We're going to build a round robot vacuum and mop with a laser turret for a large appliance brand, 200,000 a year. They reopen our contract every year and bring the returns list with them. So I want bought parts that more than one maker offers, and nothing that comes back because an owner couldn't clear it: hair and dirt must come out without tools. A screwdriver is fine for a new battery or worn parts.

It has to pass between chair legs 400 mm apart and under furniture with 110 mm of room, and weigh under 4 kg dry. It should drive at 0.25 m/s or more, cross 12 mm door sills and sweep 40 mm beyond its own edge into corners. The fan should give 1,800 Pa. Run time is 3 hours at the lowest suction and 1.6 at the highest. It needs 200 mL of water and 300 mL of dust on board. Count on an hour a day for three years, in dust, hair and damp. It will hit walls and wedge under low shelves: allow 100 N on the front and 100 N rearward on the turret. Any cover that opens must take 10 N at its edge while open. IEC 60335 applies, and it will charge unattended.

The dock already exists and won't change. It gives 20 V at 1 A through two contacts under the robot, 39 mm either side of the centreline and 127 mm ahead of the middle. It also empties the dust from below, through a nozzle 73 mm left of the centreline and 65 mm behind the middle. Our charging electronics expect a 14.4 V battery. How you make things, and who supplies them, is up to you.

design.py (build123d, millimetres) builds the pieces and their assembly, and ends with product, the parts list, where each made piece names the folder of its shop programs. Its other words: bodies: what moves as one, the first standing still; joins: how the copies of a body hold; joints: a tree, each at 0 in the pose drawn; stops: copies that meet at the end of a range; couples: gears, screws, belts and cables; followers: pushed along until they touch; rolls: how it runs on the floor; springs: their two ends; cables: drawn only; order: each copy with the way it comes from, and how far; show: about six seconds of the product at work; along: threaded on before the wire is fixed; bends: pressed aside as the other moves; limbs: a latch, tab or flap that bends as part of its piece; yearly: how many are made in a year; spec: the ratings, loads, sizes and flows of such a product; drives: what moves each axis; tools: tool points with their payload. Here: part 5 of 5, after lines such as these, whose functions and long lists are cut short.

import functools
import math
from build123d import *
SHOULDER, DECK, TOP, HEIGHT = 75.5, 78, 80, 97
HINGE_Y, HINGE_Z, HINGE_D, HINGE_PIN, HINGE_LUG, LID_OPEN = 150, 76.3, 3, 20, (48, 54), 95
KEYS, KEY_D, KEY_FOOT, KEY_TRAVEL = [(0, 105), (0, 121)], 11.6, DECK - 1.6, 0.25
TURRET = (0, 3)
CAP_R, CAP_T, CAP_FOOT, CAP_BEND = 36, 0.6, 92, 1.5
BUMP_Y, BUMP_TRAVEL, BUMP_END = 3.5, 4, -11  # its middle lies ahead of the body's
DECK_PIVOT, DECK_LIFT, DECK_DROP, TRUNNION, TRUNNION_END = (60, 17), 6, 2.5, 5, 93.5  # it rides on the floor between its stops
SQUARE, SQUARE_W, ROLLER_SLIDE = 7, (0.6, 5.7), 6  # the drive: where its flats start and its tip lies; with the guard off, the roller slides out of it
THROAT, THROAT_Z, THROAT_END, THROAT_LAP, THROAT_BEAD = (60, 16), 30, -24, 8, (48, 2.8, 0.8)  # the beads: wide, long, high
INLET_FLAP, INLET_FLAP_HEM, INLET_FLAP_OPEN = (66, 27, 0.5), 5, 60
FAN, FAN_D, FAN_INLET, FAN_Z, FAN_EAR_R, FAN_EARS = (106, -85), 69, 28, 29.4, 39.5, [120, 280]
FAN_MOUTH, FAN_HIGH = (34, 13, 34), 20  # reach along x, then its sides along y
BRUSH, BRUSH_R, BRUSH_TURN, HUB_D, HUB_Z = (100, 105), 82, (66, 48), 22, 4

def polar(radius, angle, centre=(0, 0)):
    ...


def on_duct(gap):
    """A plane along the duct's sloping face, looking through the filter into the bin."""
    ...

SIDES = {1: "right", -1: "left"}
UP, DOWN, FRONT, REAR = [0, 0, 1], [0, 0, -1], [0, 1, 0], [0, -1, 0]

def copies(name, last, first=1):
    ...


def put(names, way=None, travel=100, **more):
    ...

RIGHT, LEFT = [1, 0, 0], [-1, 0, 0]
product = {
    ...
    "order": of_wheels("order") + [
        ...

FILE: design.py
        {"group": "bumper", "steps": [put("Bumper-1"), put("Front pane-1", REAR, 20), put("Right pane-1", LEFT, 20), put("Left pane-1", RIGHT, 20), put("Front rim-1", UP, 15)]},
        {"group": "lid", "steps": [put("Lid-1"), put("Hinge pin-1", RIGHT, 25), put("Hinge pin-2", LEFT, 25), put(copies("Lid magnet", 2), DOWN, 10)]},
        {"group": "bin lid", "steps": [put("Bin lid-1"), put("Bin gasket-1", DOWN, 15)]},
        {"group": "filter", "steps": [put("Filter-1"), put("Prefilter-1", list(on_duct(0).z_dir), 10)]},
        {"group": "bin", "steps": [
            put("Bin-1"), put("Magnet-1", LEFT, 10), put("Emptying flap-1", DOWN, 10), put("Inlet flap-1", path=[[0, -20, 0], [0, 0, 60]]),
            put("@filter", list(-on_duct(0).z_dir), 20), put("@bin lid", UP, 20), put("Bin hinge pin-1", LEFT, 20), put("Bin hinge pin-2", RIGHT, 20)]},
        {"group": "tank", "steps": [
            put("Tank-1"), put("Tank lid-1", UP, 15), put("Tank valve-1", FRONT, 15), put("Latch spring-1", UP, 60), put("Latch-1", UP, 40), put("Latch bezel-1", REAR, 15),
            put("Fill plug-1", UP, 15)]},
        {"group": "cloth", "steps": [put("Mop cloth-1"), put("Mop bead-1", FRONT, 10)]},
        {"group": "mop", "steps": [put("Mop plate-1"), put("Magnet-2", UP, 20), put(copies("Hook tape", 2), DOWN, 10), put("@cloth", RIGHT, 300)]},
        *[{"group": f"{name} brush", "steps": [put(f"Brush hub-{n}"), *[put(f"Tuft-{3 * n - 2 + k}", [*polar(1, turn + 120 * k), 0], 15) for k in range(3)]]}
          for n, (name, turn) in enumerate(zip(SIDES.values(), BRUSH_TURN), 1)],
        put("Chassis-1"),
        put([*copies("Charging contact", 2), "Battery pad-1", "Battery plug-1"], DOWN, 50),
        put([*copies("Cliff sensor", 4), *copies("Hall sensor", 2), *copies("Side sensor", 2), "Loudspeaker-1"], UP, 70),
        put("Microswitch-3, Switch lever-3", UP, 60), put("Microswitch-4, Switch lever-4", UP, 60), put(copies("Bump switch screw", 2), UP, 60),
        put("Right leaf spring-1, Left leaf spring-1", UP, 50), put(copies("Leaf screw", 2), UP, 50),
        put("@caster", DOWN, 50), put("Caster clip-1", path=[[-9, 0, 0], [0, 0, 45]]),
        put("Camera-1", UP, 45), put(copies("Camera screw", 2), UP, 45),
        put("Water nozzle-1", path=[[0, 12, 0], [0, 0, 65]]), put("Pump-1", UP, 65), put(copies("Pump screw", 2), UP, 65),
        put("@right module", UP, 80), put("@left module", UP, 80), put(copies("Housing screw", 6), DOWN, 30),
        put("Brush gearmotor-1, Brush shaft-1", UP, 75), put("Brush gearmotor-2, Brush shaft-2", UP, 75), put(copies("Gearmotor screw", 4), UP, 65),
        put("Duct gasket-1", UP, 70), put("@duct", UP, 70), put(copies("Duct screw", 3), DOWN, 30), put("Blower-1, Impeller-1", UP, 55), put(copies("Blower screw", 2), UP, 55),
        put("@deck", DOWN, 60), put("Bellows-1", path=[[0, -45, 0], [0, 0, 65]]),  # its cuff is drawn on through the tunnel, which is still open below
        put("Mouth seal-1", path=[[0, -20, 0], [0, 0, 65]]), put("Battery-1", DOWN, 55), put("Bottom cover-1", DOWN, 25), put(copies("Cover screw", 6), DOWN, 25),
        put("@lidar", UP, 40), put(copies("Lidar screw", 4), UP, 45), put("Main board-1", UP, 45), put(copies("Board screw", 4), UP, 45),
        put("@bumper", path=[[0, 8, 0], [0, 0, 85]]), put("Bumper strip-1", DOWN, 25), put(copies("Strip screw", 6), DOWN, 25),
        put("@tank", REAR, 55), put("@bin", UP, 90), put("@top", UP, 90), put(copies("Shell screw", 12), DOWN, 75),
        put("@turret", UP, 30), put(copies("Guard screw", 4), UP, 35),
        put("@lid", UP, 30, turn={"at": [0, HINGE_Y, HINGE_Z], "axis": LEFT, "angle": 90}), put("Front panel-1", UP, 30),
        put("@roller", path=[[ROLLER_SLIDE, 0, 0], [0, 0, -45]]), put("@guard", DOWN, 25),
        put("@right brush", DOWN, 20), put("@left brush", DOWN, 20),
        put("@mop", DOWN, 25),
    ],
    "show": [
        {"move": {"power key": KEY_TRAVEL}, "seconds": 0.2},
        {"move": {"power key": 0, "lidar": 360, "fan": 1440}, "light": True, "seconds": 0.6},
        {"move": {"roll": 300, "lidar": 1800, "fan": 7200, "roller": 2880, "right brush": 1080, "left brush": 1080}, "seconds": 2, "steady": True},
        {"move": {"bumper": BUMP_TRAVEL, "lidar": 2000, "deck": DECK_LIFT}, "seconds": 0.3},
        {"move": {"bumper": 0, "deck": 0, "roll": 150, "lidar": 2880, "fan": 10800, "roller": 4320, "right brush": 1800, "left brush": 1800}, "seconds": 1.2},
        {"move": {"lid": LID_OPEN}, "seconds": 0.9},
        {"move": {"bin": 70}, "seconds": 0.8},
    ],
    "spec": {"size": [350, 356, HEIGHT], "grams": 3200, "volts": 14.4,
             "run_hours": 3,  # at the lowest suction, 25 W in all; 1.6 hours at the highest
             # The robot tips over at 10 N on the open lid's edge, and meets a wall or a low shelf with 100 N.
             "loads": [{"joint": "lid", "newtons": 10}, {"joint": "bumper", "newtons": 100}, {"on": "Turret guard-1", "newtons": 100, "way": REAR, "at": [0, TURRET[1] + CAP_R - 1, CAP_FOOT + 2]}],
             "flows": [{"of": "air", "bar": 0.018, "in": [0, THROAT_END + 4, THROAT_Z], "out": [FAN[0] + FAN_MOUTH[0] - 2, FAN[1] + 24, FAN_Z + FAN_HIGH / 2], "open": {"inlet flap": INLET_FLAP_OPEN}}]},
}
